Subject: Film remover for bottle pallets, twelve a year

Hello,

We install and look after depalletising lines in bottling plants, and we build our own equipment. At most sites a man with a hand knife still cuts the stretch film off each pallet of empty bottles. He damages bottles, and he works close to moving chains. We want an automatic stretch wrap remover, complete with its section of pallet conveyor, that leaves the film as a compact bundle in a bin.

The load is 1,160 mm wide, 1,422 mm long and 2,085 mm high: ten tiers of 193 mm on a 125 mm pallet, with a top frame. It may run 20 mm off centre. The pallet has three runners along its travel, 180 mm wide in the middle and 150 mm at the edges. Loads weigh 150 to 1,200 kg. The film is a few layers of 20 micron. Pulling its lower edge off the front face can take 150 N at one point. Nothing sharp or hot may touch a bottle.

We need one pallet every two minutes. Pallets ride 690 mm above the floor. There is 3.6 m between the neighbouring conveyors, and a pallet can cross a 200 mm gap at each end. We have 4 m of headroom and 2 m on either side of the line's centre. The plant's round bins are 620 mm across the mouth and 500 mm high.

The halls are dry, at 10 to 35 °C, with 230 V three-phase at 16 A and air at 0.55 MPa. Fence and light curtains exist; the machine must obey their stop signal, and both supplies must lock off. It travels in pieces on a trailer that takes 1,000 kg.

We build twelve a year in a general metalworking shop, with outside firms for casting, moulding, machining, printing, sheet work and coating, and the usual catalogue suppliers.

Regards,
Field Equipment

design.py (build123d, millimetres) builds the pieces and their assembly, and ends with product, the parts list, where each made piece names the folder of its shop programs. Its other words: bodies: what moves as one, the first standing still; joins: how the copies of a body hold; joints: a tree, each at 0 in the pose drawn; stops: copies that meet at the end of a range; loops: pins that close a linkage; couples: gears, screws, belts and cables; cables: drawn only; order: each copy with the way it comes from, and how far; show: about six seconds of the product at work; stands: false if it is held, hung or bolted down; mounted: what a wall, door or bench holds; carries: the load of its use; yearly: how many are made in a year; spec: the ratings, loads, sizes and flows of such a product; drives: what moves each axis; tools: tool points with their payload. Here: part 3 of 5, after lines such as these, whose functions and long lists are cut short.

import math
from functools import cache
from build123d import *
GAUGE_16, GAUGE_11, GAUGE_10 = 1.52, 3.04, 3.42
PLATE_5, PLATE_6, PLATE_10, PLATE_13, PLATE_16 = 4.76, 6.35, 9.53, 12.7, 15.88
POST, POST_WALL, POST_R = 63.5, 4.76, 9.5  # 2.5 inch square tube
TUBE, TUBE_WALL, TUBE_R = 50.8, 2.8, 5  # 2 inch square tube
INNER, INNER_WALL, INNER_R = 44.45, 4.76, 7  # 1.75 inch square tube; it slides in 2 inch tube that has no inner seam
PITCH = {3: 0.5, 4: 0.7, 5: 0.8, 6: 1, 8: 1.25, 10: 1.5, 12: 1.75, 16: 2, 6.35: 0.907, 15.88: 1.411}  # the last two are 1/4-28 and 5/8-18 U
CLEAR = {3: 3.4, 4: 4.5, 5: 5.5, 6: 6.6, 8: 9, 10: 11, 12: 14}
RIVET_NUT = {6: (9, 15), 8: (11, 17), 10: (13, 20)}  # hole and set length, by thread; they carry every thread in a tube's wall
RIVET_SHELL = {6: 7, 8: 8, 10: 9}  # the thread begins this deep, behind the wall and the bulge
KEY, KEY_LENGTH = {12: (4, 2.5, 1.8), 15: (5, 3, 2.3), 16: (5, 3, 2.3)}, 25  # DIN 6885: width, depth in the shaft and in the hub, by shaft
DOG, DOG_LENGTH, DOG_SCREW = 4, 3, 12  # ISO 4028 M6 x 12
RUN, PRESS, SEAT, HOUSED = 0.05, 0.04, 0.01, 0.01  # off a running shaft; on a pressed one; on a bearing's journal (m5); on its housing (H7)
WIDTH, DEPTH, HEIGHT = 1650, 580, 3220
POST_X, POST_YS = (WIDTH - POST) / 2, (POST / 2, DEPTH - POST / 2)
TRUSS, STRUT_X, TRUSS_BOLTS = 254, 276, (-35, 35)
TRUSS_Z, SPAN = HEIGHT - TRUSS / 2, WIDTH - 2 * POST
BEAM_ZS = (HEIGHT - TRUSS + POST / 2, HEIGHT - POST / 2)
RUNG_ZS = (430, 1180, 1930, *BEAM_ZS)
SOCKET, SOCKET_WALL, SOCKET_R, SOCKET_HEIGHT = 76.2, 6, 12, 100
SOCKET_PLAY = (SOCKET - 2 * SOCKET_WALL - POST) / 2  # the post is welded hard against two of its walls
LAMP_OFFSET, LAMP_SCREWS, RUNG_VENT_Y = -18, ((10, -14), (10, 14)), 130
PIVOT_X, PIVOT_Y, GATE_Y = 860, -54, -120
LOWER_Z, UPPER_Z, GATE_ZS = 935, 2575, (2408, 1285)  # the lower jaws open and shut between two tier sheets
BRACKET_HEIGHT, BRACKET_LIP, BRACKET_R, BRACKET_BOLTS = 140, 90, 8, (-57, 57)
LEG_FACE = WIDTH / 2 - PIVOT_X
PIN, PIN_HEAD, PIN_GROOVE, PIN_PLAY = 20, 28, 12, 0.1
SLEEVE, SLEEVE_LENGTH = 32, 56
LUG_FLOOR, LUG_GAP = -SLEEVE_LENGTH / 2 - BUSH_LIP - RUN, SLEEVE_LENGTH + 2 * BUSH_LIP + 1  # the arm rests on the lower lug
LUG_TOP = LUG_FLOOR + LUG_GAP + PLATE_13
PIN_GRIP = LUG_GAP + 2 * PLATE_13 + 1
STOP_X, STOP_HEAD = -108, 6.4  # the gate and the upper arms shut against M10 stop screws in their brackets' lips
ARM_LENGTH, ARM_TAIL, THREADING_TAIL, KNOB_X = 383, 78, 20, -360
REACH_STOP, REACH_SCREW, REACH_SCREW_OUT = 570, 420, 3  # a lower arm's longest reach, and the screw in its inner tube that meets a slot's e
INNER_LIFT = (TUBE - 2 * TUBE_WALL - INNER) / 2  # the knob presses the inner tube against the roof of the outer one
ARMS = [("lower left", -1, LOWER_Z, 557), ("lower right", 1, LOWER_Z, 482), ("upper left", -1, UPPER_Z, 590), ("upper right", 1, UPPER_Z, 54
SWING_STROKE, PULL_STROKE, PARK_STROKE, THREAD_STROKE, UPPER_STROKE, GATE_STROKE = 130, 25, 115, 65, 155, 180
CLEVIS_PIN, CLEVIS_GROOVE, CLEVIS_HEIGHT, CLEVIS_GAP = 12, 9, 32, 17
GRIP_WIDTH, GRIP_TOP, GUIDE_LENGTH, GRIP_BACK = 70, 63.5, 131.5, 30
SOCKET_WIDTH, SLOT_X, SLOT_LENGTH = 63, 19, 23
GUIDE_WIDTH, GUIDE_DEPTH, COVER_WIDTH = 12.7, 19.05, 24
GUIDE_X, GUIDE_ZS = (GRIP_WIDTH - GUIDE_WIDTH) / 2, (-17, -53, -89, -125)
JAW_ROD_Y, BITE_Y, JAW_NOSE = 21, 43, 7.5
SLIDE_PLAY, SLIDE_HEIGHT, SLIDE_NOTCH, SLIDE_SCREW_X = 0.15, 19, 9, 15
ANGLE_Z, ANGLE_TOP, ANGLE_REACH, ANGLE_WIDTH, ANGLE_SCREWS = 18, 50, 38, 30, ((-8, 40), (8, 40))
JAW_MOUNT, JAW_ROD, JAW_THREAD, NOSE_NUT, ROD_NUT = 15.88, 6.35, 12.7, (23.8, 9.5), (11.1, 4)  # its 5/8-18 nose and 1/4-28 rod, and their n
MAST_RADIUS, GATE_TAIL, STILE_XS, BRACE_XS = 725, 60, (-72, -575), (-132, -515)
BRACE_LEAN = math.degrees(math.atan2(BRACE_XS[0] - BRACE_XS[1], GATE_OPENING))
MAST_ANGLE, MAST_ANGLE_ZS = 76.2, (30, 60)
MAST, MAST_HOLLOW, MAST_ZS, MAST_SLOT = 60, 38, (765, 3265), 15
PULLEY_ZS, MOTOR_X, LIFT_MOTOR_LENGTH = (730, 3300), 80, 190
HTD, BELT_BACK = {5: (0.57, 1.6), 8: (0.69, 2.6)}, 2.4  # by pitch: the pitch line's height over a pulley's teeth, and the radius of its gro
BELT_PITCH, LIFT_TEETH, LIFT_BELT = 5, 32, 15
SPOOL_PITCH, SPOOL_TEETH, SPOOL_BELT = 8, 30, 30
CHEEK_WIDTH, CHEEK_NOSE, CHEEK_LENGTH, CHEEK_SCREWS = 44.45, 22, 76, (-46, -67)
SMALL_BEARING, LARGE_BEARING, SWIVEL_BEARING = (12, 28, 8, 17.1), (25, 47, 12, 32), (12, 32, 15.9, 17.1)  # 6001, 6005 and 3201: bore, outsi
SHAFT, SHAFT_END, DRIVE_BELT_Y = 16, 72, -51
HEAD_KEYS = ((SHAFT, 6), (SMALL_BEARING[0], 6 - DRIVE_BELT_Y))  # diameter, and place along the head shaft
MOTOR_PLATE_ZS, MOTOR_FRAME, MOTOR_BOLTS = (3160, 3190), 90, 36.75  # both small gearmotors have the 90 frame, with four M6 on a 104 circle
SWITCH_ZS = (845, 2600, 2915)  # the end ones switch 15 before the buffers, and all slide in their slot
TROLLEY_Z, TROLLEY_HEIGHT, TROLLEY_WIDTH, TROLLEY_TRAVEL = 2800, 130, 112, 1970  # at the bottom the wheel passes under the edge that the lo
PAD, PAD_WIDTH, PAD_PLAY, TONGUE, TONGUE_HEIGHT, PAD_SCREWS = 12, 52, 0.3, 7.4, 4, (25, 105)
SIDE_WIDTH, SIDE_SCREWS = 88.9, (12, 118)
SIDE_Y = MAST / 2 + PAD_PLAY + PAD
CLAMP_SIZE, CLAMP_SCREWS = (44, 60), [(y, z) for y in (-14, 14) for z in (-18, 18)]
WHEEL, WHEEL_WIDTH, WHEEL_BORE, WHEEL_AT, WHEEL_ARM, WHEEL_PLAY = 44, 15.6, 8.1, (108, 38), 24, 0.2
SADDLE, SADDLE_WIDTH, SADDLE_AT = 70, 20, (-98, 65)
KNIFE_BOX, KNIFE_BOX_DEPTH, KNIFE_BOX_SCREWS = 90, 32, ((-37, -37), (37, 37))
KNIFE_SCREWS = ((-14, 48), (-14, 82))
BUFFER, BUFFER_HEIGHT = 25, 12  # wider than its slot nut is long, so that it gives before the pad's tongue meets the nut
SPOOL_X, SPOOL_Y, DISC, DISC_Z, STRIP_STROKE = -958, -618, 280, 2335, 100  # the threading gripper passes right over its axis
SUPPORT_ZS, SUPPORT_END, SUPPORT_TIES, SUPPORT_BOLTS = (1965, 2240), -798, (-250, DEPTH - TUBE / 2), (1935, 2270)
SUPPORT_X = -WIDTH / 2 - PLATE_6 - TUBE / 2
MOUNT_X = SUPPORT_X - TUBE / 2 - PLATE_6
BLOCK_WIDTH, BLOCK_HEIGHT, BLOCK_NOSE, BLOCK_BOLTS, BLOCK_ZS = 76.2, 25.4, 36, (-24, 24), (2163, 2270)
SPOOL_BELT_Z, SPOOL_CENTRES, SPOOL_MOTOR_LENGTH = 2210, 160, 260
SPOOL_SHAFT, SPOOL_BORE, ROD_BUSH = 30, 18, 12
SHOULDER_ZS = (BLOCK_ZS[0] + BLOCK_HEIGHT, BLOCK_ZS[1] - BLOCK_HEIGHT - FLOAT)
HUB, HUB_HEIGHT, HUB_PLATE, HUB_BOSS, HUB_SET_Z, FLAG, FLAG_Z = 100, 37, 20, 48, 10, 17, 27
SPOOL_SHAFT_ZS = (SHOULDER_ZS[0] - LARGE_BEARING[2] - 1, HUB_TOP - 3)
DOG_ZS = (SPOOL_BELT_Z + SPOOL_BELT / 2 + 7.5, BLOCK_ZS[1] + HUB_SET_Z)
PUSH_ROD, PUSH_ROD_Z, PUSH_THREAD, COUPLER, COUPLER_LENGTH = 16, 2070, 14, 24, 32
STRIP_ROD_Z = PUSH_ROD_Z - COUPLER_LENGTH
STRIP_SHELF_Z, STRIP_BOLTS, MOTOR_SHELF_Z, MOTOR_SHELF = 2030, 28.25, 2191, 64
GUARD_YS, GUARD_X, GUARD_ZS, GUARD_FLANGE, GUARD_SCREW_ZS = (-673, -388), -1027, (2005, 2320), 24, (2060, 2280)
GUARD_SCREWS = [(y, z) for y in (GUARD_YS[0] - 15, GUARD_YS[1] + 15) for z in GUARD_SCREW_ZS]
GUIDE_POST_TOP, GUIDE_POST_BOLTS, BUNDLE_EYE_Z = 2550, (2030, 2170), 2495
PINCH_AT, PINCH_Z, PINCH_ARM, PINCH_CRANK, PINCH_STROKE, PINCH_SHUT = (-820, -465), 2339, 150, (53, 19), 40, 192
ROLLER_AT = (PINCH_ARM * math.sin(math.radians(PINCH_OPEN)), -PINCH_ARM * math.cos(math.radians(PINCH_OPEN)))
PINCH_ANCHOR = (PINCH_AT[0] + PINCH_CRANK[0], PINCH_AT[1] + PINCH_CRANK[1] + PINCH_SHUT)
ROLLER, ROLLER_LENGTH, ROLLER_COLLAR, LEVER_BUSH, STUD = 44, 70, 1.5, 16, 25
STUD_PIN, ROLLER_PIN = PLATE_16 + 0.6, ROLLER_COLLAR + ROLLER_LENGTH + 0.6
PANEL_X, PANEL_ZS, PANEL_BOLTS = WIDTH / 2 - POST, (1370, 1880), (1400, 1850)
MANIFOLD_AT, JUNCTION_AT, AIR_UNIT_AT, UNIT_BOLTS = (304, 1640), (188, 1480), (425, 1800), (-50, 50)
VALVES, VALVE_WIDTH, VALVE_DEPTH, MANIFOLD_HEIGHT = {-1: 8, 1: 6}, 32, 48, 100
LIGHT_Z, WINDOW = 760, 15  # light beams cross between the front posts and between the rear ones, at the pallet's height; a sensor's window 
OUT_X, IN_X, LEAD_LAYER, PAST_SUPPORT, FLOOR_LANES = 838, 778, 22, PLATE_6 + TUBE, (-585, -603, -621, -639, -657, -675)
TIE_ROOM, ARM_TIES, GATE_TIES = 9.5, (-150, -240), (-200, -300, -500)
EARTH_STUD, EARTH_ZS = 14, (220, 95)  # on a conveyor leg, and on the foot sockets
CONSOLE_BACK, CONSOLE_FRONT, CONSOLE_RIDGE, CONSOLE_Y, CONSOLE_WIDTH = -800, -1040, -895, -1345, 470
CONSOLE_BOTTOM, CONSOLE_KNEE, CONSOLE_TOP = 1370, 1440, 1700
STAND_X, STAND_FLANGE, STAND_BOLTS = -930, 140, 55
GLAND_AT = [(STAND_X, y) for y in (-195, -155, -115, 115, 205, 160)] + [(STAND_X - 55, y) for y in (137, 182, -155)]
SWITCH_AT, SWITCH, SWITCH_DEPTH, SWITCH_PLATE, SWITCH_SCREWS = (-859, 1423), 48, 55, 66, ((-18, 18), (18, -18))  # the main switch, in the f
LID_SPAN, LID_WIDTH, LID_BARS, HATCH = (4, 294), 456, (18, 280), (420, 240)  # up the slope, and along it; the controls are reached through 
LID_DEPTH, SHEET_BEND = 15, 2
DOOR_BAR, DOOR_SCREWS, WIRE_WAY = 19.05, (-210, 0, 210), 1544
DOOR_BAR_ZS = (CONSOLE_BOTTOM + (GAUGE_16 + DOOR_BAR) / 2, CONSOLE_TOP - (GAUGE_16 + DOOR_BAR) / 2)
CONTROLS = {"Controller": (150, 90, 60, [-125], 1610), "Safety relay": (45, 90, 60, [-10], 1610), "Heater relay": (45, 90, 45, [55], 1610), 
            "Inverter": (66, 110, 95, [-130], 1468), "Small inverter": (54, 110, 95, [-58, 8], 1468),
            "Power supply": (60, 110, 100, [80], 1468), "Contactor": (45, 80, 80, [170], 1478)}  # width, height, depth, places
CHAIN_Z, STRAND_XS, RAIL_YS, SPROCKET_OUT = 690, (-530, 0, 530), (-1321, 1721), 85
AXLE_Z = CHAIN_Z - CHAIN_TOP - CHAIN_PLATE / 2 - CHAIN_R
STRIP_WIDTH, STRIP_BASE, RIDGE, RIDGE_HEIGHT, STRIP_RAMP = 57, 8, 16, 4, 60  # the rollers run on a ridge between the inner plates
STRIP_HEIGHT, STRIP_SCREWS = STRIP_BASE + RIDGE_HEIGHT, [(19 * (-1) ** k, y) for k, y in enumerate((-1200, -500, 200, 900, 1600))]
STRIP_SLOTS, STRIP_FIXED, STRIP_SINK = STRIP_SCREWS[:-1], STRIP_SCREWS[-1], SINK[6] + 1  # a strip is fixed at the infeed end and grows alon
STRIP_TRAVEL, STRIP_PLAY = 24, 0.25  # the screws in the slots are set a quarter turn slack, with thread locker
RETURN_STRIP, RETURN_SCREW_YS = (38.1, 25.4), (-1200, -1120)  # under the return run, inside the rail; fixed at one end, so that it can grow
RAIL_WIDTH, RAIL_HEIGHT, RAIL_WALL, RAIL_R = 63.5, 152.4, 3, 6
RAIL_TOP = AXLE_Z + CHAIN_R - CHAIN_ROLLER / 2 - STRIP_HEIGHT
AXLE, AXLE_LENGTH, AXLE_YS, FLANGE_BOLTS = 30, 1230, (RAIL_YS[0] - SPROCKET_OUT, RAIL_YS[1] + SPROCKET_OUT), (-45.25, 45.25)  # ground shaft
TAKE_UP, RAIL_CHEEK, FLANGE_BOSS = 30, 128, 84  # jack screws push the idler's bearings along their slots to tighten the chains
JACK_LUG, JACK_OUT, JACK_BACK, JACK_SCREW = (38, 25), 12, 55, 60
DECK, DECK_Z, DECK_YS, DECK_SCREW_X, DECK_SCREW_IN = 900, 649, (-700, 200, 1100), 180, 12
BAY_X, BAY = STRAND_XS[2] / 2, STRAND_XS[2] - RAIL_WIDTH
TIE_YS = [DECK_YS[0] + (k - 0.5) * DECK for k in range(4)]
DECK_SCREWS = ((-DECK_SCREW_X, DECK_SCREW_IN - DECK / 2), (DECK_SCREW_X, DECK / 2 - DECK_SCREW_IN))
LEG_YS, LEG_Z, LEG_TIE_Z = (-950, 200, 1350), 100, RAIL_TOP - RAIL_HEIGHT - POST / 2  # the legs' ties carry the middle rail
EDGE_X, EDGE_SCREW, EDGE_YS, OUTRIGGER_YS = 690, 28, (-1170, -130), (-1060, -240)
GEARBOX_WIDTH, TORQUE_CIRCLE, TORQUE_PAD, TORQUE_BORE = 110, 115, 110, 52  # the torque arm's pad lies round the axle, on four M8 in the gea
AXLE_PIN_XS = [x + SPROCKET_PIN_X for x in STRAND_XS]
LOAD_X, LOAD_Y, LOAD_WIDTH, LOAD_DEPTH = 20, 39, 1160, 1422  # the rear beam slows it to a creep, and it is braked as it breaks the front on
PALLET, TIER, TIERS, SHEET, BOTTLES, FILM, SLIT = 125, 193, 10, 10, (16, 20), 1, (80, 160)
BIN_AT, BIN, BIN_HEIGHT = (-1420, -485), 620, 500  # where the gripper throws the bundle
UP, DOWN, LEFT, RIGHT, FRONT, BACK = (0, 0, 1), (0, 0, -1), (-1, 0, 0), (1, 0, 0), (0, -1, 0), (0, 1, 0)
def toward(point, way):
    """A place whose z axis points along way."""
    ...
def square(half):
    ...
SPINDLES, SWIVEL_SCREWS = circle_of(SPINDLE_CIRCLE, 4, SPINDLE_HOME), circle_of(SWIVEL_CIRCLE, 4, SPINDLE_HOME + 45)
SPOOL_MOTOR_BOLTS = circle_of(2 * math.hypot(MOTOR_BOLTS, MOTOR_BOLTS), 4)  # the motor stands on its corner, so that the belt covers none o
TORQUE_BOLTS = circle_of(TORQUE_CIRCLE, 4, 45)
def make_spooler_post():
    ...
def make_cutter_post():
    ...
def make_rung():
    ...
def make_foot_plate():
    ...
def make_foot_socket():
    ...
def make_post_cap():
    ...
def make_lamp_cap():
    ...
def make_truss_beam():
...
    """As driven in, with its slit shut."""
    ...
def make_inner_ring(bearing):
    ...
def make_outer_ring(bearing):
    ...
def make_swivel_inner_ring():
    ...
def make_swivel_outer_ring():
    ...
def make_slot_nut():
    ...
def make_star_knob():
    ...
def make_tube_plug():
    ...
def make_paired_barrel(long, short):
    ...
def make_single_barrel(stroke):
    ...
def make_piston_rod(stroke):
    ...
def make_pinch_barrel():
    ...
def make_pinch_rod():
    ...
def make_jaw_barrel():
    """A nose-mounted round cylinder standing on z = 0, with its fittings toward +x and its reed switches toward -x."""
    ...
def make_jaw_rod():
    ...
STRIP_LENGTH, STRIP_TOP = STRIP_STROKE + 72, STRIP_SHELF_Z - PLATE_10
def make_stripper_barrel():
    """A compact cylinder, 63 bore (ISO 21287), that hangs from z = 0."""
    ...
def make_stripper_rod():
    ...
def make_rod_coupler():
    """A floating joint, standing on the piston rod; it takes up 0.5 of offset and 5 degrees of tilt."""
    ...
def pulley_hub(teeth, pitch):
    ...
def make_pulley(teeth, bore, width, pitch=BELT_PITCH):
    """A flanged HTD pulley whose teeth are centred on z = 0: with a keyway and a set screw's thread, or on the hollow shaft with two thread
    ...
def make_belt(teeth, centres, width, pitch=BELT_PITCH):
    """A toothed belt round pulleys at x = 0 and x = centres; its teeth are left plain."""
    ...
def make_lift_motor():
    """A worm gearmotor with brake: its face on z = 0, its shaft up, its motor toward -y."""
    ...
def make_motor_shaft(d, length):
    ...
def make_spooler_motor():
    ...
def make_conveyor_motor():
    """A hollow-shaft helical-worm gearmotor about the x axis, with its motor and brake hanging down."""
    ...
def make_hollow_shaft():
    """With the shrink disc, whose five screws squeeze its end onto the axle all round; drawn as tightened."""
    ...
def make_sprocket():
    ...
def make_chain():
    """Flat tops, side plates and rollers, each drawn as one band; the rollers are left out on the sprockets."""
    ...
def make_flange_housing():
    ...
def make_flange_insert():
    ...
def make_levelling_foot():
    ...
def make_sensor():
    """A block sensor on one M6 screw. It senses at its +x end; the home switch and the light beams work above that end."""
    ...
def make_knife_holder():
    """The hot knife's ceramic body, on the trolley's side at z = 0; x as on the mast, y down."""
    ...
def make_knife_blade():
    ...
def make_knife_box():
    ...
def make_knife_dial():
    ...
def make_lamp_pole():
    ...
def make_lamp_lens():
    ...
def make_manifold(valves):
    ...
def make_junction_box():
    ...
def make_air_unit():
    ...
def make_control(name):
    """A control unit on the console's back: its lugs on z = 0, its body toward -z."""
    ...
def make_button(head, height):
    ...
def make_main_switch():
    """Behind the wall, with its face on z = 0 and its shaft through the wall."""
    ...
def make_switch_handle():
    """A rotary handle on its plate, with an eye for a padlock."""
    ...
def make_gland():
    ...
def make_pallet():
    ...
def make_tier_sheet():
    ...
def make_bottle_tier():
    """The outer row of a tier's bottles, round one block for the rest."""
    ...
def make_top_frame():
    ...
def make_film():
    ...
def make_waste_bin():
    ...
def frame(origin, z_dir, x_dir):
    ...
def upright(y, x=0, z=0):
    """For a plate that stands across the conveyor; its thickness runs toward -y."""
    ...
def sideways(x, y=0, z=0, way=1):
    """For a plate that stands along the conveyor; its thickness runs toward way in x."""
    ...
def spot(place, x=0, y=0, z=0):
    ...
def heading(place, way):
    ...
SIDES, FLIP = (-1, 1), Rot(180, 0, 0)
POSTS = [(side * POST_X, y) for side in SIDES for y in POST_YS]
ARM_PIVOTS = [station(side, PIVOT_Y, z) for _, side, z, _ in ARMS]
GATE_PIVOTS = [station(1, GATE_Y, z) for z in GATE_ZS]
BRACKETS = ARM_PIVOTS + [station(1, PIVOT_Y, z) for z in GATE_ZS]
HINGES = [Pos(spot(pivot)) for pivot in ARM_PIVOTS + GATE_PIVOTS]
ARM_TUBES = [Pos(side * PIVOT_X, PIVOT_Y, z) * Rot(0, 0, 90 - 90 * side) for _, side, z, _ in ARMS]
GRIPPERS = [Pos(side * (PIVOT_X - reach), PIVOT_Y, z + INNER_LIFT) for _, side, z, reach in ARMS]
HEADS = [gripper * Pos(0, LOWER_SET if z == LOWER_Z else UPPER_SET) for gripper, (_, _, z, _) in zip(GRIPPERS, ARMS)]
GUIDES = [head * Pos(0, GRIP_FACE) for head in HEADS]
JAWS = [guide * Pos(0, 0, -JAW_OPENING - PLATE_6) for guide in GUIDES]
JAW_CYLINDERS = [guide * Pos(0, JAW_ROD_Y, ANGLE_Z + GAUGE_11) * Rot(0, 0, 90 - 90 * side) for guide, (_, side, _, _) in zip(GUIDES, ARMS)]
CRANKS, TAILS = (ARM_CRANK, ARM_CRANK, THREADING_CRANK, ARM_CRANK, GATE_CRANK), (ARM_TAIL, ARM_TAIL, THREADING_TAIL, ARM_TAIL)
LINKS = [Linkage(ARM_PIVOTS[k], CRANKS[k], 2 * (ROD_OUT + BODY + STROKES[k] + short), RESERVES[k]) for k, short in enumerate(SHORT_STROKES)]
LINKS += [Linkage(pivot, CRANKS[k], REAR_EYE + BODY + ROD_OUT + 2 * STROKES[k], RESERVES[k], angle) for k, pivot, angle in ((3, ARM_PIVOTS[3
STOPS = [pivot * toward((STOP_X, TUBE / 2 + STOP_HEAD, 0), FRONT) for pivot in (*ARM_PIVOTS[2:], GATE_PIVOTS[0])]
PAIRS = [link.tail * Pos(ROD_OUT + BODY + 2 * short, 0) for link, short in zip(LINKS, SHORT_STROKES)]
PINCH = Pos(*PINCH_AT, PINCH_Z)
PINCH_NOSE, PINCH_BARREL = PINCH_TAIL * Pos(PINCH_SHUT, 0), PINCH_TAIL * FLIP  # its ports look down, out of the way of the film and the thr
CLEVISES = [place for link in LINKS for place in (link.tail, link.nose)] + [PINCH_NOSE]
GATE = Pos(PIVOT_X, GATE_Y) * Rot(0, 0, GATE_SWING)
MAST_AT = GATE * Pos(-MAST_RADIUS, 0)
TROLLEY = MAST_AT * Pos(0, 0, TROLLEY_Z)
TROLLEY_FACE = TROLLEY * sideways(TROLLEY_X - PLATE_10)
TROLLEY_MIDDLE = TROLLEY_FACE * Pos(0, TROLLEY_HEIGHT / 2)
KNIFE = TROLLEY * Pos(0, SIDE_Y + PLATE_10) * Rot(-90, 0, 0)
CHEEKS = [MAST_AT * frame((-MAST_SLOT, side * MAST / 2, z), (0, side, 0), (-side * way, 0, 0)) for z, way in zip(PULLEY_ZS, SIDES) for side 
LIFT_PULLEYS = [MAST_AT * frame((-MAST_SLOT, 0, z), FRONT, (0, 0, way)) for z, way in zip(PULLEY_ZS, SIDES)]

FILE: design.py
DRIVE_PULLEYS = [MAST_AT * frame((x, DRIVE_BELT_Y, PULLEY_ZS[1]), FRONT, UP) for x in (-MAST_SLOT, MOTOR_X)]
LIFT_MOTOR = MAST_AT * upright(-MAST / 2, MOTOR_X, PULLEY_ZS[1])
CHEEK_SLOTS = [cheek * Pos(0, y) for cheek in CHEEKS for y in CHEEK_SCREWS]
PLATE_SLOTS = [MAST_AT * upright(-MAST / 2, MAST_SLOT, z) for z in MOTOR_PLATE_ZS]
ANGLE_SLOTS = [MAST_AT * sideways(MAST / 2, y, z + way * (TUBE / 2 + dz)) for z, way in zip(GATE_ZS, SIDES) for y in (-MAST_SLOT, MAST_SLOT) for dz in MAST_ANGLE_ZS]
SWITCH_SLOTS = [MAST_AT * frame((MAST / 2, -MAST_SLOT, z), RIGHT, FRONT) for z in SWITCH_ZS]
BUFFER_SLOTS = [MAST_AT * upright(-MAST / 2, MAST_SLOT, z) for z in (TROLLEY_Z - TROLLEY_TRAVEL - BUFFER / 2, TROLLEY_Z + TROLLEY_HEIGHT + BUFFER / 2)]
SLOTS = CHEEK_SLOTS + PLATE_SLOTS + ANGLE_SLOTS + SWITCH_SLOTS + BUFFER_SLOTS

SPOOLER, SPOOL_MOTOR = Pos(SPOOL_X, SPOOL_Y), Pos(SPOOL_X, SPOOL_Y + SPOOL_CENTRES)
BLOCKS = [SPOOLER * Pos(0, 0, BLOCK_ZS[0] + BLOCK_HEIGHT), SPOOLER * Pos(0, 0, BLOCK_ZS[1] - BLOCK_HEIGHT) * FLIP]
HUB_AT, DISC_AT = SPOOLER * Pos(0, 0, BLOCK_ZS[1]), SPOOLER * Pos(0, 0, DISC_Z - PLATE_6)
SPOOL_PULLEYS = [place * frame((0, 0, SPOOL_BELT_Z), UP, LEFT) for place in (SPOOLER, SPOOL_MOTOR)]
GUIDE_POST = Pos(SUPPORT_X - TUBE, SUPPORT_END - TUBE / 2)
SENSORS = SWITCH_SLOTS + [frame((MOUNT_X, SPOOL_Y + WINDOW, BLOCK_ZS[1] + FLAG_Z), LEFT, FRONT)]
EYES = [GUIDE_POST * frame((-TUBE / 2, 0, BUNDLE_EYE_Z), LEFT, BACK)] + [frame((side * PANEL_X, y + LOAD_Y - POST / 2, LIGHT_Z - WINDOW), (-side, 0, 0), UP) for side in SIDES for y in POST_YS]
TIE_RAILS = [(-1, WIDTH / 2, RUNG_ZS[1]), (-1, WIDTH / 2 + PAST_SUPPORT, SUPPORT_ZS[0] + TUBE / 2), (1, WIDTH / 2, RUNG_ZS[1]), (1, WIDTH / 2, RUNG_ZS[2])]
PANEL_UNITS = [sideways(side * PANEL_X, *at, side) for side, at in ((-1, MANIFOLD_AT), (-1, JUNCTION_AT), (-1, AIR_UNIT_AT), (1, MANIFOLD_AT), (1, JUNCTION_AT))]
LAMP = Pos(*POSTS[1], HEIGHT + PLATE_6)

CONSOLE, DOOR = upright(CONSOLE_Y), sideways(CONSOLE_BACK, CONSOLE_Y)
LID = CONSOLE * SLOPE_FACE.location
BUTTON_PLACES = [LID * Pos(x, up, LID_DEPTH + GAUGE_16) for x, up in BUTTONS]
GLANDS = [Pos(x, CONSOLE_Y + y, CONSOLE_UNDERSIDE) * FLIP for x, y in GLAND_AT]
MAIN_SWITCH = CONSOLE * Pos(*SWITCH_AT, CONSOLE_WIDTH / 2)
AXLES = [Pos(0, y, AXLE_Z) for y in AXLE_YS]
FLANGE_SIDES = [(x + side * (RAIL_WIDTH / 2 + PLATE_6), side) for x, side in zip(STRAND_XS, (-1, 1, 1))]
FLANGES = [axle * sideways(x, way=side) for axle in AXLES for x, side in FLANGE_SIDES]
JACKS = [AXLES[1] * frame((x, -JACK_BACK, 0), FRONT, (side, 0, 0)) for x, side in FLANGE_SIDES]
DECKS = [Pos(side * BAY_X, y, DECK_Z) for side in SIDES for y in DECK_YS]
LEGS = [Pos(side * STRAND_XS[2], y) for y in LEG_YS for side in SIDES]
GEARBOX = AXLES[0] * Pos(-BAY_X, 0) * Rot(0, 0, 180)  # at the discharge end, so that it pulls the loaded run
LOAD = Pos(LOAD_X, LOAD_Y + LOAD_DEPTH / 2, CHAIN_Z)
EARTHS = [toward((STAND_X + 45, CONSOLE_Y + GLAND_AT[4][1], CONSOLE_UNDERSIDE + GAUGE_16), UP), toward((CONSOLE_BACK, CONSOLE_Y + GLAND_AT[4][1], CONSOLE_BOTTOM + 45), LEFT),
          toward((STRAND_XS[0] - POST / 2, LEG_YS[0], EARTH_ZS[0]), LEFT), *[toward((side * POST_X, (POST + SOCKET) / 2 - SOCKET_PLAY, EARTH_ZS[1]), BACK) for side in SIDES],
          GATE * toward((-110, 0, GATE_ZS[1] - TUBE / 2), DOWN)]


def copies(piece, places):
    return [place * piece for place in places]


def raised(places, z):
    return [place * Pos(0, 0, z) for place in places]


def spread(places, points, z=0):
    return [place * Pos(x, y, z) for place in places for x, y in points]


def set_screws(pulleys, bore, width, length):
    return [pulley * toward((bore / 2 + length, 0, width / 2 + 7.5), RIGHT) for pulley in pulleys]


def lugs(pivots):
    """The lower and the upper lug of each pivot."""
    return [pivot * Pos(0, 0, z * heading(pivot, UP)[2] - PLATE_13 / 2) for pivot in pivots for z in (LUG_FLOOR - PLATE_13 / 2, LUG_TOP - PLATE_13 / 2)]


def controls(name):
    return copies(make_control(name), [DOOR * Pos(y, CONTROLS[name][4]) for y in CONTROLS[name][3]])


# Every screw in a turning or sliding piece is fitted with thread-locker.
if __name__ == "__main__":
    assembly = Compound(children=[
        *copies(make_spooler_post(), [Pos(x, y) for x, y in POSTS[:2]]),  # Spooler post
        *copies(make_cutter_post(), [Pos(x, y) * Rot(0, 0, 180) for x, y in POSTS[2:]]),  # Cutter post
        *copies(make_rung(), [Pos(side * POST_X, 0, z) * Rot(0, 180 * (z == BEAM_ZS[1]), 0) for side in SIDES for z in RUNG_ZS]),  # Rung
        *copies(make_foot_plate(), [Pos(x, y) for x, y in [*POSTS, (STAND_X, CONSOLE_Y)]]),  # Foot plate
        *copies(make_foot_socket(), [Pos(x + math.copysign(SOCKET_PLAY, x), y + math.copysign(SOCKET_PLAY, y - DEPTH / 2), PLATE_13) for x, y in POSTS]),  # Foot socket
        *copies(make_post_cap(), [Pos(*POSTS[k], HEIGHT) for k in (0, 2, 3)]),  # Post cap
        Pos(*POSTS[1], HEIGHT) * make_lamp_cap(),  # Lamp cap-1
        *copies(make_truss_beam(), [Pos(0, y, z) * Rot(turn, 0, 0) for y in POST_YS for z, turn in zip(BEAM_ZS, (0, 180))]),  # Truss beam
        *copies(make_truss_strut(), [Pos(side * STRUT_X, y, TRUSS_Z) for y in POST_YS for side in SIDES]),  # Truss strut
        *copies(make_truss_plate(), truss_ends := [sideways(side * SPAN / 2, y, TRUSS_Z, -side) for y in POST_YS for side in SIDES]),  # Truss plate
        *copies(make_rivet_nut(10), truss_nuts := spread(truss_ends, [(0, z) for z in TRUSS_BOLTS])),  # Truss nut
        *copies(make_hex_bolt(10, 30), raised(truss_nuts, PLATE_10)),  # Truss bolt
        *copies(make_tie_rail(), [Pos(side * x, 0, z) * Rot(0, 90 - 90 * side, 0) * Pos(0, 0, -PLATE_6 / 2) for side, x, z in TIE_RAILS]),  # Tie rail

        *copies(make_pivot_bracket(), BRACKETS),  # Pivot bracket
        *copies(make_rivet_nut(8), bracket_nuts := [bracket * toward((LEG_FACE, y - PIVOT_Y, z), RIGHT) for bracket in BRACKETS for y in POST_YS for z in BRACKET_BOLTS]),  # Bracket nut
        *copies(make_cap_screw(8, 25), raised(bracket_nuts, PLATE_6)),  # Bracket screw
        *copies(make_hex_bolt(10, 30), STOPS[:2]),  # Arm stop
        STOPS[2] * make_hex_bolt(10, 100),  # Gate stop-1
        *copies(make_nut(10, 16, 8.4), [bracket * toward((STOP_X, -PIVOT_Y - PLATE_6, 0), FRONT) for bracket in BRACKETS[2:5]]),  # Stop nut
        *copies(make_arm_lug(), lugs(ARM_PIVOTS)),  # Arm lug
        *copies(make_gate_lug(), lugs(GATE_PIVOTS)),  # Gate lug
        *copies(make_anchor_lug(), raised([link.lug for link in LINKS], -PLATE_16 / 2)),  # Anchor lug
        *copies(make_pivot_sleeve(), HINGES),  # Pivot sleeve
        *copies(make_pivot_bush(), [hinge * toward((0, 0, way * SLEEVE_LENGTH / 2), (0, 0, way)) for hinge in HINGES for way in SIDES]),  # Pivot bush
        *copies(make_pivot_pin(), raised(HINGES, LUG_TOP)),  # Pivot pin
        *copies(make_e_clip(PIN_GROOVE), [hinge * frame((0, 0, LUG_TOP - PIN_GRIP), DOWN, BACK) for hinge in HINGES]),  # Pivot clip

        *copies(make_outer_arm(), [ARM_TUBES[k] for k in (0, 1, 3)]),  # Outer arm
        ARM_TUBES[2] * make_threading_arm(),  # Threading arm-1
        *copies(make_crank_pad(), [pivot * Pos(tail, 0) for pivot, tail in zip(ARM_PIVOTS, TAILS)] + [GATE * Pos(GATE_TAIL, 0, GATE_ZS[0])]),  # Crank pad
        *copies(make_arm_crank(), raised([ARM_PIVOTS[k] for k in (0, 1, 3)], -PLATE_16 / 2)),  # Arm crank
        ARM_PIVOTS[2] * Pos(0, 0, -PLATE_16 / 2) * make_threading_crank(),  # Threading crank-1
        *copies(make_nut(10, 17, 8.5), [arm * Pos(KNOB_X, 0, -TUBE / 2) * FLIP for arm in ARM_TUBES]),  # Weld nut
        *copies(make_star_knob(), [arm * Pos(KNOB_X, 0, INNER_LIFT - INNER / 2) * FLIP for arm in ARM_TUBES]),  # Star knob
        *copies(make_inner_arm(), [gripper * Rot(0, 0, 90 - 90 * side) for gripper, (_, side, _, _) in zip(GRIPPERS, ARMS)]),  # Inner arm
        *copies(make_rivet_nut(6), reach_nuts := [gripper * Rot(0, 0, 90 - 90 * side) * toward((REACH_SCREW, 0, -INNER / 2), DOWN) for gripper, (_, side, _, _) in zip(GRIPPERS[:2], ARMS[:2])]),  # Reach nut
        *copies(make_set_screw(6, 20), raised(reach_nuts, REACH_SCREW_OUT)),  # Reach screw

        *copies(make_paired_barrel(SWING_STROKE, PULL_STROKE), PAIRS[:2]),  # Lower barrels
        *copies(make_piston_rod(SWING_STROKE), [link.nose for link in LINKS[:2]]),  # Swing rod
        *copies(make_piston_rod(PULL_STROKE), [link.tail * Rot(0, 0, 180) for link in LINKS[:2]]),  # Pull rod
        PAIRS[2] * make_paired_barrel(PARK_STROKE, THREAD_STROKE),  # Threading barrels-1
        LINKS[2].nose * make_piston_rod(PARK_STROKE),  # Threading swing rod-1
        LINKS[2].tail * Rot(0, 0, 180) * make_piston_rod(THREAD_STROKE),  # Threading rod-1
        LINKS[3].tail * make_single_barrel(UPPER_STROKE),  # Upper barrel-1
        LINKS[3].nose * make_piston_rod(UPPER_STROKE),  # Upper rod-1
        LINKS[4].tail * make_single_barrel(GATE_STROKE),  # Gate barrel-1
        LINKS[4].nose * make_piston_rod(GATE_STROKE),  # Gate rod-1
        *copies(make_clevis_pin(), raised(CLEVISES, CLEVIS_HEIGHT / 2)),  # Clevis pin
        *copies(make_e_clip(CLEVIS_GROOVE), [Pos(spot(place)) * frame((0, 0, -CLEVIS_HEIGHT / 2 - 0.5), DOWN, BACK) for place in CLEVISES]),  # Clevis clip

        *copies(make_gripper_plate(), [guide * upright(0) for guide in GUIDES]),  # Gripper plate
        *copies(make_socket_plate(), [head * Pos(0, 0, z) for head in HEADS for z in (-INNER / 2 - PLATE_6, INNER / 2)]),  # Socket plate

        *copies(make_cap_screw(6, 70), spread(GRIPPERS, slots := [(-SLOT_X, 0), (SLOT_X, 0)], INNER / 2 + PLATE_6)),  # Socket bolt
        *copies(make_nut(6, 10, 5.2, 1.8), [place * FLIP for place in spread(GRIPPERS, slots, -INNER / 2 - PLATE_6)]),  # Socket nut
        *copies(make_guide_bar(), spread(GUIDES, guide_tops := [(-GUIDE_X, GUIDE_DEPTH / 2), (GUIDE_X, GUIDE_DEPTH / 2)])),  # Guide bar
        *copies(make_guide_cover(), [guide * Pos(side * GUIDE_X, GUIDE_DEPTH + PLATE_6 / 2) * Rot(0, 0, 90 - 90 * side) * upright(PLATE_6 / 2) for guide in GUIDES for side in SIDES]),  # Guide cover
        *copies(make_cap_screw(4, 30), [head * upright(GRIP_BACK, side * GUIDE_X, z) for head in HEADS for side in SIDES for z in GUIDE_ZS]),  # Guide screw
        *copies(make_fixed_jaw(), GUIDES),  # Fixed jaw
        *copies(make_cap_screw(4, 12), spread(GUIDES, guide_tops, PLATE_6)),  # Jaw screw
        *copies(make_moving_jaw(), JAWS),  # Moving jaw
        *copies(make_jaw_slide(), raised(JAWS, -SLIDE_HEIGHT)),  # Jaw slide
        *copies(make_sunk_screw(4, 20), spread(JAWS, [(side * SLIDE_SCREW_X, GUIDE_DEPTH / 2) for side in SIDES], PLATE_6)),  # Slide screw
        *copies(make_cap_screw(4, 6), spread(JAWS, [(0, BITE_Y)], PLATE_6)),  # Bite screw
        *copies(make_cylinder_angle(), [guide * sideways(0) for guide in GUIDES]),  # Cylinder angle
        *copies(make_cap_screw(4, 16), angle_screws := [head * upright(GRIP_BACK, x, z) for head in HEADS for x, z in ANGLE_SCREWS]),  # Angle screw
        *copies(make_nut(4, 7, 3.2, 1.8), [place * FLIP for place in raised(angle_screws, -PLATE_6 - GAUGE_11)]),  # Angle nut
        *copies(make_jaw_barrel(), JAW_CYLINDERS),  # Jaw barrel
        *copies(make_jaw_rod(), spread(JAWS, [(0, JAW_ROD_Y)], PLATE_6)),  # Jaw rod
        *copies(make_nut(JAW_MOUNT, *NOSE_NUT), spread(GUIDES, [(0, JAW_ROD_Y)], ANGLE_Z - NOSE_NUT[1])),  # Nose nut
        *copies(make_nut(JAW_ROD, *ROD_NUT), [jaw * Pos(0, JAW_ROD_Y) * FLIP for jaw in JAWS]),  # Rod nut

        *copies(make_gate_bar(), [GATE * Pos(0, 0, z) for z in GATE_ZS]),  # Gate bar
        *copies(make_gate_stile(), [GATE * Pos(x, 0, GATE_ZS[1] + TUBE / 2) for x in STILE_XS]),  # Gate stile
        GATE * Pos(sum(BRACE_XS) / 2, 0, sum(GATE_ZS) / 2) * Rot(0, BRACE_LEAN, 0) * make_gate_brace(),  # Gate brace-1
        GATE * Pos(0, 0, GATE_ZS[0] - PLATE_16 / 2) * make_gate_crank(),  # Gate crank-1
        *copies(make_mast_angle(), [MAST_AT * Pos(MAST / 2, 0, z + way * TUBE / 2) * Rot(90 - 90 * way, 0, 0) for z, way in zip(GATE_ZS, SIDES)]),  # Mast angle
        MAST_AT * make_mast(),  # Mast-1
        *copies(make_slot_nut(), SLOTS),  # Slot nut
        *copies(make_cap_screw(6, 14), raised(ANGLE_SLOTS, PLATE_6)),  # Mast screw
        *copies(make_pulley_cheek(), CHEEKS),  # Pulley cheek
        *copies(make_cap_screw(6, 16), raised(CHEEK_SLOTS, PLATE_10)),  # Cheek screw
        *copies(make_outer_ring(SMALL_BEARING), CHEEKS),  # Small outer ring
        *copies(make_inner_ring(SMALL_BEARING), CHEEKS),  # Small inner ring
        LIFT_PULLEYS[0] * make_foot_shaft(),  # Foot shaft-1
        LIFT_PULLEYS[1] * make_head_shaft(),  # Head shaft-1
        LIFT_PULLEYS[1] * Pos(0, 0, HEAD_KEYS[0][1]) * make_key(HEAD_KEYS[0][0]),  # Lift key-1
        LIFT_PULLEYS[1] * Pos(0, 0, HEAD_KEYS[1][1]) * make_key(HEAD_KEYS[1][0]),  # Drive key-1
        *copies(make_pulley(LIFT_TEETH, SHAFT, LIFT_BELT), LIFT_PULLEYS),  # Lift pulley
        *copies(make_set_screw(5, 12), set_screws(LIFT_PULLEYS, SHAFT - RUN, LIFT_BELT, 12)),  # Lift set screw
        LIFT_PULLEYS[0] * Rot(0, 0, 180) * make_belt(LIFT_TEETH, PULLEY_ZS[1] - PULLEY_ZS[0], LIFT_BELT),  # Lift belt-1
        MAST_AT * upright(-MAST / 2) * make_motor_plate(),  # Motor plate-1
        *copies(make_cap_screw(6, 14), raised(PLATE_SLOTS, PLATE_6)),  # Plate screw
        LIFT_MOTOR * make_lift_motor(),  # Lift motor-1
        DRIVE_PULLEYS[1] * Pos(0, 0, DRIVE_BELT_Y + MAST / 2) * make_motor_shaft(12, SHAFT_END - MAST / 2),  # Lift motor shaft-1
        *copies(make_cap_screw(6, 16), spread([LIFT_MOTOR], square(MOTOR_BOLTS), PLATE_6)),  # Lift motor screw
        *copies(make_pulley(LIFT_TEETH, 12, LIFT_BELT), DRIVE_PULLEYS),  # Drive pulley
        *copies(make_set_screw(5, 12), set_screws(DRIVE_PULLEYS, 12 - RUN, LIFT_BELT, 12)),  # Drive set screw
        DRIVE_PULLEYS[0] * Rot(0, 0, -90) * make_belt(LIFT_TEETH, MOTOR_X + MAST_SLOT, LIFT_BELT),  # Drive belt-1
        *copies(make_ring(CLEAR[6], BUFFER, BUFFER_HEIGHT), BUFFER_SLOTS),  # Buffer
        *copies(make_cap_screw(6, 20), raised(BUFFER_SLOTS, BUFFER_HEIGHT)),  # Buffer screw

        TROLLEY_FACE * make_trolley_plate(),  # Trolley plate-1
        *copies(make_trolley_side(), [TROLLEY * Pos(0, side * (SIDE_Y + PLATE_10 / 2)) for side in SIDES]),  # Trolley side
        *copies(make_cap_screw(5, 20), [TROLLEY_FACE * Pos(side * (SIDE_Y + PLATE_10 / 2), z) * FLIP for side in SIDES for z in SIDE_SCREWS]),  # Side screw
        *copies(make_trolley_pad(), [TROLLEY * frame((0, side * SIDE_Y, TROLLEY_HEIGHT / 2), (0, -side, 0), UP) for side in SIDES]),  # Trolley pad
        *copies(make_cap_screw(5, 20), [TROLLEY * toward((0, side * (SIDE_Y + PLATE_10), z), (0, side, 0)) for side in SIDES for z in PAD_SCREWS]),  # Pad screw
        TROLLEY_MIDDLE * Pos(0, 0, PLATE_10) * make_belt_pad(),  # Belt pad-1
        TROLLEY_MIDDLE * Pos(0, 0, PLATE_10 + GAUGE_10 + BELT_BACK + PLATE_6) * FLIP * make_belt_clamp(),  # Belt clamp-1
        *copies(make_sunk_screw(4, 20), [place * FLIP for place in spread([TROLLEY_MIDDLE], CLAMP_SCREWS)]),  # Clamp screw
        TROLLEY_FACE * Pos(*WHEEL_AT, PLATE_10 + WHEEL_PLAY) * make_guide_wheel(),  # Guide wheel-1
        TROLLEY_FACE * Pos(*WHEEL_AT, PLATE_10) * make_shoulder_screw(),  # Wheel axle-1
        KNIFE * make_knife_holder(),  # Knife holder-1
        KNIFE * make_knife_blade(),  # Knife blade-1
        *copies(make_cap_screw(4, 12), spread([KNIFE], [(x, -z) for x, z in KNIFE_SCREWS], 5)),  # Knife screw
        TROLLEY_MIDDLE * make_knife_box(),  # Knife box-1
        TROLLEY_MIDDLE * Pos(0, 0, -KNIFE_BOX_DEPTH - 4) * make_knife_dial(),  # Knife dial-1
        *copies(make_cap_screw(4, 40), [place * FLIP for place in spread([TROLLEY_MIDDLE], KNIFE_BOX_SCREWS, -KNIFE_BOX_DEPTH)]),  # Box screw
        TROLLEY_FACE * Pos(*SADDLE_AT) * FLIP * make_cable_saddle(),  # Cable saddle-1
        TROLLEY_FACE * Pos(*SADDLE_AT, -12) * FLIP * make_cap_screw(6, 20),  # Saddle screw-1

        *copies(make_support_beam(), [Pos(SUPPORT_X, 0, z) for z in (SUPPORT_ZS[0] + TUBE / 2, SUPPORT_ZS[1] - TUBE / 2)]),  # Support beam
        *copies(make_support_tie(), [Pos(SUPPORT_X, y) for y in SUPPORT_TIES]),  # Support tie
        Pos(SUPPORT_X, SUPPORT_END - TUBE / 2) * make_support_end(),  # Support end-1
        *copies(make_support_pad(), pads := [sideways(-WIDTH / 2, y, way=-1) for y in POST_YS]),  # Support pad
        *copies(make_rivet_nut(8), support_nuts := spread(pads, [(0, z) for z in SUPPORT_BOLTS])),  # Support nut
        *copies(make_cap_screw(8, 25), raised(support_nuts, PLATE_6)),  # Support screw
        GUIDE_POST * make_guide_post(),  # Guide post-1
        *copies(make_rivet_nut(6), post_nuts := [GUIDE_POST * toward((TUBE / 2, 0, z), LEFT) for z in GUIDE_POST_BOLTS]),  # Guide post nut
        *copies(make_cap_screw(6, 20), raised(post_nuts, TUBE_WALL)),  # Guide post screw
        GUIDE_POST * Pos(0, 0, GUIDE_POST_TOP) * make_tube_plug(),  # Post plug-1
        GUIDE_POST * Pos(TUBE, 0, SUPPORT_ZS[0]) * FLIP * make_tube_plug(),  # Warning plug-1
        sideways(MOUNT_X) * make_spooler_plate(),  # Spooler plate-1
        SPOOLER * Pos(0, 0, STRIP_TOP) * make_cylinder_shelf(),  # Cylinder shelf-1
        SPOOL_MOTOR * Pos(0, 0, MOTOR_SHELF_Z - PLATE_6) * make_motor_shelf(),  # Motor shelf-1
        *copies(make_bearing_block(), BLOCKS),  # Bearing block
        *copies(make_block_spacer(), [sideways(MOUNT_X - PLATE_10, SPOOL_Y, z) for z in BLOCK_MIDDLES]),  # Block spacer
        *copies(make_cap_screw(8, 35), [sideways(MOUNT_X + PLATE_6, SPOOL_Y + y, z) for z in BLOCK_MIDDLES for y in BLOCK_BOLTS]),  # Block screw
        *copies(make_outer_ring(LARGE_BEARING), large_bearings := [SPOOLER * Pos(0, 0, z) for z in (SHOULDER_ZS[0] - LARGE_BEARING[2], SHOULDER_ZS[1])]),  # Large outer ring
        *copies(make_inner_ring(LARGE_BEARING), large_bearings),  # Large inner ring
        SPOOLER * Pos(0, 0, SPOOL_SHAFT_ZS[0]) * make_spooler_shaft(),  # Spooler shaft-1
        *copies(make_ring(PUSH_ROD + 2 * RUN, SPOOL_BORE + PRESS, ROD_BUSH), [SPOOLER * Pos(0, 0, z) for z in (SPOOL_SHAFT_ZS[0], SPOOL_SHAFT_ZS[1] - ROD_BUSH)]),  # Rod bush
        HUB_AT * make_spooler_hub(),  # Spooler hub-1
        *copies(make_dog_screw(), [SPOOLER * toward(Vector(way) * ((d - RUN) / 2 + DOG_SCREW - DOG_LENGTH) + (0, 0, z), way) for z, d in zip(DOG_ZS, (SPOOL_SHAFT, LARGE_BEARING[0])) for way in (LEFT, FRONT)]),  # Dog screw
        *copies(make_spindle(), spread([HUB_AT], SPINDLES, HUB_HEIGHT)),  # Spindle
        SPOOL_PULLEYS[0] * make_pulley(SPOOL_TEETH, SPOOL_SHAFT, SPOOL_BELT, SPOOL_PITCH),  # Spooler pulley-1
        SPOOL_PULLEYS[1] * make_pulley(SPOOL_TEETH, 15, SPOOL_BELT, SPOOL_PITCH),  # Motor pulley-1
        *copies(make_set_screw(5, 12), set_screws(SPOOL_PULLEYS[1:], 15 - RUN, SPOOL_BELT, 12)),  # Spooler set screw
        SPOOL_PULLEYS[0] * Rot(0, 0, -90) * make_belt(SPOOL_TEETH, SPOOL_CENTRES, SPOOL_BELT, SPOOL_PITCH),  # Spooler belt-1
        SPOOL_MOTOR * Pos(0, 0, MOTOR_SHELF_Z - PLATE_6) * Rot(0, 0, 45) * make_spooler_motor(),  # Spooler motor-1
        SPOOL_PULLEYS[1] * Pos(0, 0, MOTOR_SHELF_Z - PLATE_6 - SPOOL_BELT_Z) * make_motor_shaft(15, 52),  # Spooler motor shaft-1
        *copies(make_cap_screw(6, 16), spread([SPOOL_MOTOR], SPOOL_MOTOR_BOLTS, MOTOR_SHELF_Z)),  # Spooler motor screw
        SPOOLER * Pos(0, 0, STRIP_TOP) * make_stripper_barrel(),  # Stripper barrel-1
        SPOOLER * Pos(0, 0, STRIP_ROD_Z) * make_stripper_rod(),  # Stripper rod-1
        SPOOLER * Pos(0, 0, STRIP_ROD_Z) * make_rod_coupler(),  # Rod coupler-1
        *copies(make_cap_screw(8, 20), spread([SPOOLER], square(STRIP_BOLTS), STRIP_SHELF_Z)),  # Stripper screw
        SPOOLER * Pos(0, 0, PUSH_ROD_Z) * make_push_rod(),  # Push rod-1
        DISC_AT * make_swivel_cup(),  # Swivel cup-1
        (swivel := DISC_AT * Pos(0, 0, -SWIVEL_BEARING[2])) * make_swivel_outer_ring(),  # Swivel outer ring-1
        swivel * make_swivel_inner_ring(),  # Swivel inner ring-1
        DISC_AT * make_ring(8.4, 16, 1.6),  # Swivel washer-1
        DISC_AT * Pos(0, 0, 1.6) * make_button_screw(8, 16),  # Swivel screw-1
        DISC_AT * make_stripper_plate(),  # Stripper plate-1
        *copies(make_sunk_screw(4, 16), spread([DISC_AT], SWIVEL_SCREWS, PLATE_6)),  # Disc screw
        Pos(0, 0, sum(GUARD_ZS) / 2) * make_spooler_guard(),  # Spooler guard-1
        Pos(0, 0, GUARD_ZS[1]) * make_guard_lid(),  # Guard lid-1
        *copies(make_button_screw(5, 8), [toward((MOUNT_X - GAUGE_16, y, z), LEFT) for y, z in GUARD_SCREWS]),  # Guard screw
        Pos(0, 0, SUPPORT_ZS[1]) * make_pinch_shelf(),  # Pinch shelf-1
        *copies(make_pinch_stud(), studs := [PINCH, Pos(*PINCH_ANCHOR, PINCH_Z)]),  # Pinch stud
        *copies(make_cap_screw(8, 20), [Pos(*at, SUPPORT_ZS[1]) * FLIP for at in (PINCH_AT, PINCH_ANCHOR)]),  # Stud screw
        PINCH * make_pinch_lever(),  # Pinch lever-1
        PINCH * make_lever_bush(),  # Lever bush-1
        (axle := PINCH * Pos(*ROLLER_AT, PLATE_16)) * make_roller_axle(),  # Roller axle-1
        axle * Pos(0, 0, ROLLER_COLLAR) * make_pinch_roller(),  # Pinch roller-1
        *copies(make_e_clip(CLEVIS_GROOVE), [*raised(studs, STUD_PIN), axle * Pos(0, 0, ROLLER_PIN)]),  # Pinch clip
        PINCH_BARREL * make_pinch_barrel(),  # Pinch barrel-1
        PINCH_NOSE * make_pinch_rod(),  # Pinch rod-1

        *copies(make_sensor(), SENSORS[:3]),  # Mast switch
        SENSORS[3] * make_sensor(),  # Home switch-1
        EYES[0] * make_sensor(),  # Photo eye-1
        *copies(make_sensor(), EYES[1:3]),  # Beam sender
        *copies(make_sensor(), EYES[3:]),  # Beam receiver
        *copies(make_rivet_nut(6), EYES),  # Eye nut
        *copies(make_cap_screw(6, 25), raised(EYES, 7)),  # Eye screw
        *copies(make_earth_stud(), EARTHS),  # Earth stud
        *copies(make_cable_tie(), [ARM_TUBES[k] * sideways(x) for k in (0, 1, 3) for x in ARM_TIES] + [GATE * frame((x, 0, GATE_ZS[0]), RIGHT, UP) for x in GATE_TIES]),  # Cable tie
        *copies(make_cap_screw(6, 14), raised(SENSORS, 7)),  # Sensor screw
        *copies(make_valve_panel(), [sideways(-PANEL_X), sideways(PANEL_X - GAUGE_11)]),  # Valve panel
        *copies(make_rivet_nut(6), panel_nuts := [toward((side * PANEL_X, y, z), (-side, 0, 0)) for side in SIDES for y in POST_YS for z in PANEL_BOLTS]),  # Panel nut
        *copies(make_button_screw(6, 20), raised(panel_nuts, GAUGE_11)),  # Panel screw
        PANEL_UNITS[0] * make_manifold(VALVES[-1]),  # Left manifold-1
        PANEL_UNITS[3] * make_manifold(VALVES[1]),  # Right manifold-1
        *copies(make_junction_box(), PANEL_UNITS[1::3]),  # Junction box
        PANEL_UNITS[2] * make_air_unit(),  # Air unit-1
        *copies(make_button_screw(5, 10), [unit * Pos(x, 0, -GAUGE_11) * FLIP for unit in PANEL_UNITS for x in UNIT_BOLTS]),  # Unit screw
        LAMP * make_lamp_pole(),  # Lamp pole-1
        LAMP * Pos(LAMP_OFFSET, 0, 165) * make_lamp_lens(),  # Green lamp-1
        LAMP * Pos(LAMP_OFFSET, 0, 225) * make_lamp_lens(),  # Red lamp-1
        *copies(make_cap_screw(5, 12), spread([LAMP], LAMP_SCREWS, 6)),  # Lamp screw

        Pos(STAND_X, CONSOLE_Y) * make_stand_post(),  # Stand post-1
        Pos(STAND_X, CONSOLE_Y, CONSOLE_UNDERSIDE - PLATE_6) * make_stand_flange(),  # Stand flange-1
        CONSOLE * make_console_shell(),  # Console shell-1
        CONSOLE * Pos(0, 0, -CONSOLE_WIDTH / 2 - GAUGE_16) * make_console_end(),  # Console end-1
        CONSOLE * Pos(0, 0, CONSOLE_WIDTH / 2) * make_switch_end(),  # Switch end-1
        MAIN_SWITCH * make_main_switch(),  # Main switch-1
        MAIN_SWITCH * Pos(0, 0, GAUGE_16) * make_switch_handle(),  # Switch handle-1
        *copies(make_button_screw(4, 12), spread([MAIN_SWITCH], SWITCH_SCREWS, GAUGE_16 + 4)),  # Switch screw
        *copies(make_door_bar(), [Pos(CONSOLE_BACK - PLATE_6 / 2, CONSOLE_Y, z) for z in DOOR_BAR_ZS] + [LID * frame((0, up, -GAUGE_16 - PLATE_6 / 2), BACK, UP) for up in LID_BARS]),  # Door bar
        LID * make_console_lid(),  # Console lid-1
        *copies(make_ring(CLEAR[5], 10, LID_DEPTH), spread([LID], LID_SCREWS)),  # Lid spacer
        *copies(make_button_screw(5, 25), spread([LID], LID_SCREWS, LID_DEPTH + GAUGE_16)),  # Lid screw
        *copies(make_button_screw(6, 8), spread([Pos(STAND_X, CONSOLE_Y)], square(STAND_BOLTS), CONSOLE_UNDERSIDE + GAUGE_16)),  # Stand screw
        DOOR * make_console_back(),  # Console back-1
        *copies(make_button_screw(5, 10), spread([DOOR], [(y, z) for y in DOOR_SCREWS for z in DOOR_BAR_ZS], GAUGE_11)),  # Door screw
        *controls("Controller"),  # Controller
        *controls("Safety relay"),  # Safety relay
        *controls("Heater relay"),  # Heater relay
        *controls("Breaker"),  # Breaker
        *controls("Inverter"),  # Inverter
        *controls("Small inverter"),  # Small inverter
        *controls("Power supply"),  # Power supply
        *controls("Contactor"),  # Contactor
        *copies(make_button_screw(3, 6), [DOOR * Pos(y, z, -3) * FLIP for name in CONTROLS for y, z in control_screws(name)]),  # Control screw
        BUTTON_PLACES[0] * make_button(40, 34),  # Stop button-1
        BUTTON_PLACES[2] * make_button(29, 28),  # Start button-1
        *copies(make_button(28, 18), [BUTTON_PLACES[1], *BUTTON_PLACES[3:]]),  # Push button
        *copies(make_nut(22, 27, 6), raised(BUTTON_PLACES, -GAUGE_16 - 6)),  # Button nut
        *copies(make_gland(), GLANDS),  # Gland
        *copies(make_nut(20, 24, 5), raised(GLANDS, -GAUGE_16 - 5)),  # Gland nut

        *copies(make_chain_rail(), [Pos(x, 0, RAIL_TOP - RAIL_HEIGHT / 2) for x in STRAND_XS]),  # Chain rail
        *copies(make_rail_tie(), [Pos(side * BAY_X, y, DECK_Z - TUBE / 2) for side in SIDES for y in TIE_YS]),  # Rail tie
        *copies(make_rail_cheek(), [axle * sideways(x + side * (RAIL_WIDTH + PLATE_6) / 2 - way * PLATE_6 / 2, way=way) for axle, way in zip(AXLES, SIDES) for x in STRAND_XS for side in SIDES]),  # Rail cheek
        *copies(make_conveyor_leg(), LEGS),  # Conveyor leg
        *copies(make_leg_plate(), raised(LEGS, LEG_Z - PLATE_16)),  # Leg plate
        *copies(make_leg_tie(), [Pos(0, y, LEG_TIE_Z) * Rot(90, 0, 0) for y in LEG_YS]),  # Leg tie
        *copies(make_levelling_foot(), LEGS),  # Levelling foot
        *copies(make_nut(16, 24, 14.8), raised(LEGS, LEG_Z - PLATE_16 - 14.8)),  # Foot nut
        *copies(make_outrigger(), [Pos(0, y, RAIL_TOP - TUBE / 2) * Rot(0, 0, 90 - 90 * side) for side in SIDES for y in OUTRIGGER_YS]),  # Outrigger
        *copies(make_edge_guard(), [frame((side * EDGE_X, sum(EDGE_YS) / 2, RAIL_TOP + PLATE_5), DOWN, (-side, 0, 0)) for side in SIDES]),  # Edge guard
        *copies(make_rivet_nut(6), edge_nuts := [Pos(side * (EDGE_X - EDGE_SCREW), y, RAIL_TOP) for side in SIDES for y in OUTRIGGER_YS]),  # Edge nut
        *copies(make_button_screw(6, 20), raised(edge_nuts, PLATE_5)),  # Edge screw
        *copies(make_wear_strip(), strips := [Pos(x, 0, RAIL_TOP) for x in STRAND_XS]),  # Wear strip
        *copies(make_rivet_nut(6), spread(strips, STRIP_SCREWS)),  # Strip nut
        *copies(make_sunk_screw(6, 25), [strip * Pos(*at, STRIP_BASE - 0.5 + STRIP_PLAY * (at in STRIP_SLOTS)) for strip in strips for at in STRIP_SCREWS]),  # Strip screw
        *copies(make_return_strip(), raised(strips, RAIL_WALL - RAIL_HEIGHT)),  # Return strip
        *copies(make_button_screw(6, 20), [place * FLIP for place in spread(strips, [(0, y) for y in RETURN_SCREW_YS], -RAIL_HEIGHT)]),  # Return screw
        *copies(make_deck_plate(), DECKS),  # Deck plate
        *copies(make_rivet_nut(6), deck_nuts := spread(DECKS, DECK_SCREWS)),  # Deck nut
        *copies(make_button_screw(6, 20), raised(deck_nuts, GAUGE_11)),  # Deck screw
        *copies(make_conveyor_axle(), AXLES),  # Conveyor axle
        *copies(make_sprocket(), spread(AXLES, [(x, 0) for x in STRAND_XS])),  # Sprocket
        *copies(make_spring_pin(), spread(AXLES, [(x, 0) for x in AXLE_PIN_XS], -25)),  # Axle pin
        *copies(make_chain(), [Pos(x, sum(AXLE_YS) / 2, AXLE_Z) for x in STRAND_XS]),  # Chain
        *copies(make_flange_housing(), FLANGES),  # Flange housing
        *copies(make_flange_insert(), FLANGES),  # Flange insert
        *copies(make_set_screw(6, 8), [flange * toward((0, AXLE / 2 + 8, 27), BACK) for flange in FLANGES]),  # Insert screw
        *copies(make_hex_bolt(10, 30), flange_bolts := spread(FLANGES, [(0, y) for y in FLANGE_BOLTS], 12)),  # Flange bolt
        *copies(make_nut(10, 16, 8.4), [place * FLIP for place in raised(flange_bolts, -12 - PLATE_6)]),  # Flange nut

        *copies(make_jack_lug(), JACKS),  # Jack lug
        *copies(make_hex_bolt(10, JACK_SCREW), spread(JACKS, [(JACK_OUT, 0)], JACK_SCREW + FLANGE_BOSS / 2 - JACK_BACK)),  # Jack screw
        *copies(make_nut(10, 16, 8.4), spread(JACKS, [(JACK_OUT, 0)], PLATE_13)),  # Jack nut
        (torque := GEARBOX * sideways(-GEARBOX_WIDTH / 2 - PLATE_6)) * make_torque_arm(),  # Torque arm-1
        *copies(make_cap_screw(8, 20), [place * FLIP for place in spread([torque], TORQUE_BOLTS)]),  # Torque screw
        GEARBOX * make_conveyor_motor(),  # Conveyor motor-1
        GEARBOX * make_hollow_shaft(),  # Hollow shaft-1

        LOAD * make_pallet(),  # Pallet-1
        *copies(make_tier_sheet(), [LOAD * Pos(0, 0, PALLET + k * TIER) for k in range(TIERS + 1)]),  # Tier sheet
        *copies(make_bottle_tier(), tiers := [LOAD * Pos(0, 0, PALLET + SHEET + k * TIER) for k in range(TIERS)]),  # Bottle tier
        *copies(make_film(), tiers),  # Film
        LOAD * Pos(0, 0, PALLET + SHEET + TIERS * TIER) * make_top_frame(),  # Top frame-1
        Pos(*BIN_AT) * make_waste_bin(),  # Waste bin-1
    ])


BLACK, GREY, DARK, YELLOW, CONSOLE_GREY = "#2c3036 paint", "#85898a paint", "#4a4e52 paint", "#f0c018 paint", "#8fa0a6 paint"
STEEL, BRIGHT, ALUMINIUM, STAINLESS, ACETAL = "mild steel S235", "steel C45", "aluminium 6061-T6", "stainless steel 304", "acetal (POM)"


def made(material, finish, *names):
    return {name: {"folder": name.lower().replace(" ", "_"), "material": material, "finish": finish} for name in names}


def standard(size, *names):
    return {name: {"bought": size} for name in names}


def bought(what, material, finish, grams, *threads, **more):
    return {"bought": what, "material": material, "finish": finish, "grams": grams, **({"threads": list(threads)} if threads else {}), **more}


def thread(d, start, way, length, male=False, pitch=None):
    return {"male": male, "d": d, "pitch": pitch or PITCH[d], "from": list(start), "to": list(Vector(start) + Vector(way) * length)}


def cylinder(what, *parts):
    """The barrel and the rods of one air cylinder: (name, grams, threads ...)."""
    return {name: bought(f"air cylinder {what}, cushioned, with reed switches", "steel" if k else "aluminium", "chrome" if k else DARK, *more) for k, (name, *more) in enumerate(parts)}


def pulley(teeth, bore, width, grams, pitch=BELT_PITCH):
    screws = [(RIGHT, 5)] if bore in KEY else [(RIGHT, 6), (BACK, 6)]
    return bought(f"timing pulley HTD {pitch}M, {teeth} teeth, {width} wide, bore {bore}" + " with keyway" * (bore in KEY), "aluminium", "aluminium", grams,
                  *[thread(d, Vector(way) * (bore / 2) + (0, 0, width / 2 + 7.5), way, (pulley_hub(teeth, pitch) - bore) / 2) for way, d in screws])


def rivet_nuts(d, grams, *names):
    return {name: bought(f"flush blind rivet nut M{d}", "steel", "zinc steel", grams, thread(d, (0, 0, -RIVET_SHELL[d]), DOWN, RIVET_NUT[d][1] - RIVET_SHELL[d])) for name in names}


def panel_threads():
    return [thread(5, (x, 0, 0), UP, 10) for x in UNIT_BOLTS]


def button(what, finish, grams):
    return bought(what, "plastic", finish, grams, thread(22, (0, 0, 0), DOWN, 12, True, 1))


LIFT_GEARMOTOR = "worm gear motor 230 V 90 W, 30:1, 60 rpm, with holding brake"
SPOOL_GEARMOTOR = "spur gear motor 230 V 250 W, 15:1, 93 rpm, with spring-applied brake"
CONVEYOR_GEARMOTOR = "helical-worm gear motor 230 V 750 W, 60:1, 23 rpm, with brake, hollow shaft 30 and shrink disc for 570 N m"
JAW_CYLINDER = "round air cylinder 7/8 inch x 4 inch, nose 5/8-18, rod 1/4-28, with reed switches"
SWIVEL_UNIT = "sealed double-row angular contact ball bearing 3201, 12 x 32 x 15.9"
HOT_KNIFE, THERMOSTAT, STACK_LIGHT = "hot knife 24 V 60 W with thermocouple and thermal fuse", "knife thermostat 24 V, 205 to 260 C", "stack light 24 V 4 W, red and green"

PIECES = {
    **made(STEEL, BLACK, "Spooler post", "Cutter post", "Rung", "Foot plate", "Foot socket", "Post cap", "Lamp cap", "Truss beam", "Truss strut", "Truss plate", "Tie rail", "Valve panel", "Pivot bracket", "Arm lug", "Gate lug",
           "Anchor lug", "Pivot sleeve", "Outer arm", "Threading arm", "Crank pad", "Arm crank", "Threading crank", "Inner arm", "Support beam", "Support tie", "Support end", "Support pad", "Spooler plate",
           "Cylinder shelf", "Motor shelf", "Pinch shelf", "Stand post", "Stand flange"),
    **made(STEEL, DARK, "Gate bar", "Gate stile", "Gate brace", "Gate crank", "Mast angle"),
    **made(STEEL, YELLOW, "Gripper plate", "Socket plate", "Edge guard"),
    **made(STEEL, GREY, "Guide post", "Chain rail", "Rail tie", "Rail cheek", "Conveyor leg", "Leg plate", "Leg tie", "Outrigger", "Deck plate", "Torque arm", "Jack lug"),
    **made(STEEL, "zinc steel", "Guide bar", "Guide cover", "Cylinder angle", "Belt pad", "Belt clamp"),
    **made(STEEL, CONSOLE_GREY, "Door bar"),
    **made("steel DC01", CONSOLE_GREY, "Console shell", "Console end", "Switch end", "Console lid", "Console back"),
    **made("steel DC01", DARK, "Spooler guard", "Guard lid"),
    **made(BRIGHT, "blackened steel", "Pivot pin", "Clevis pin", "Head shaft", "Foot shaft", "Spooler shaft", "Spooler hub", "Push rod", "Pinch stud", "Roller axle"),
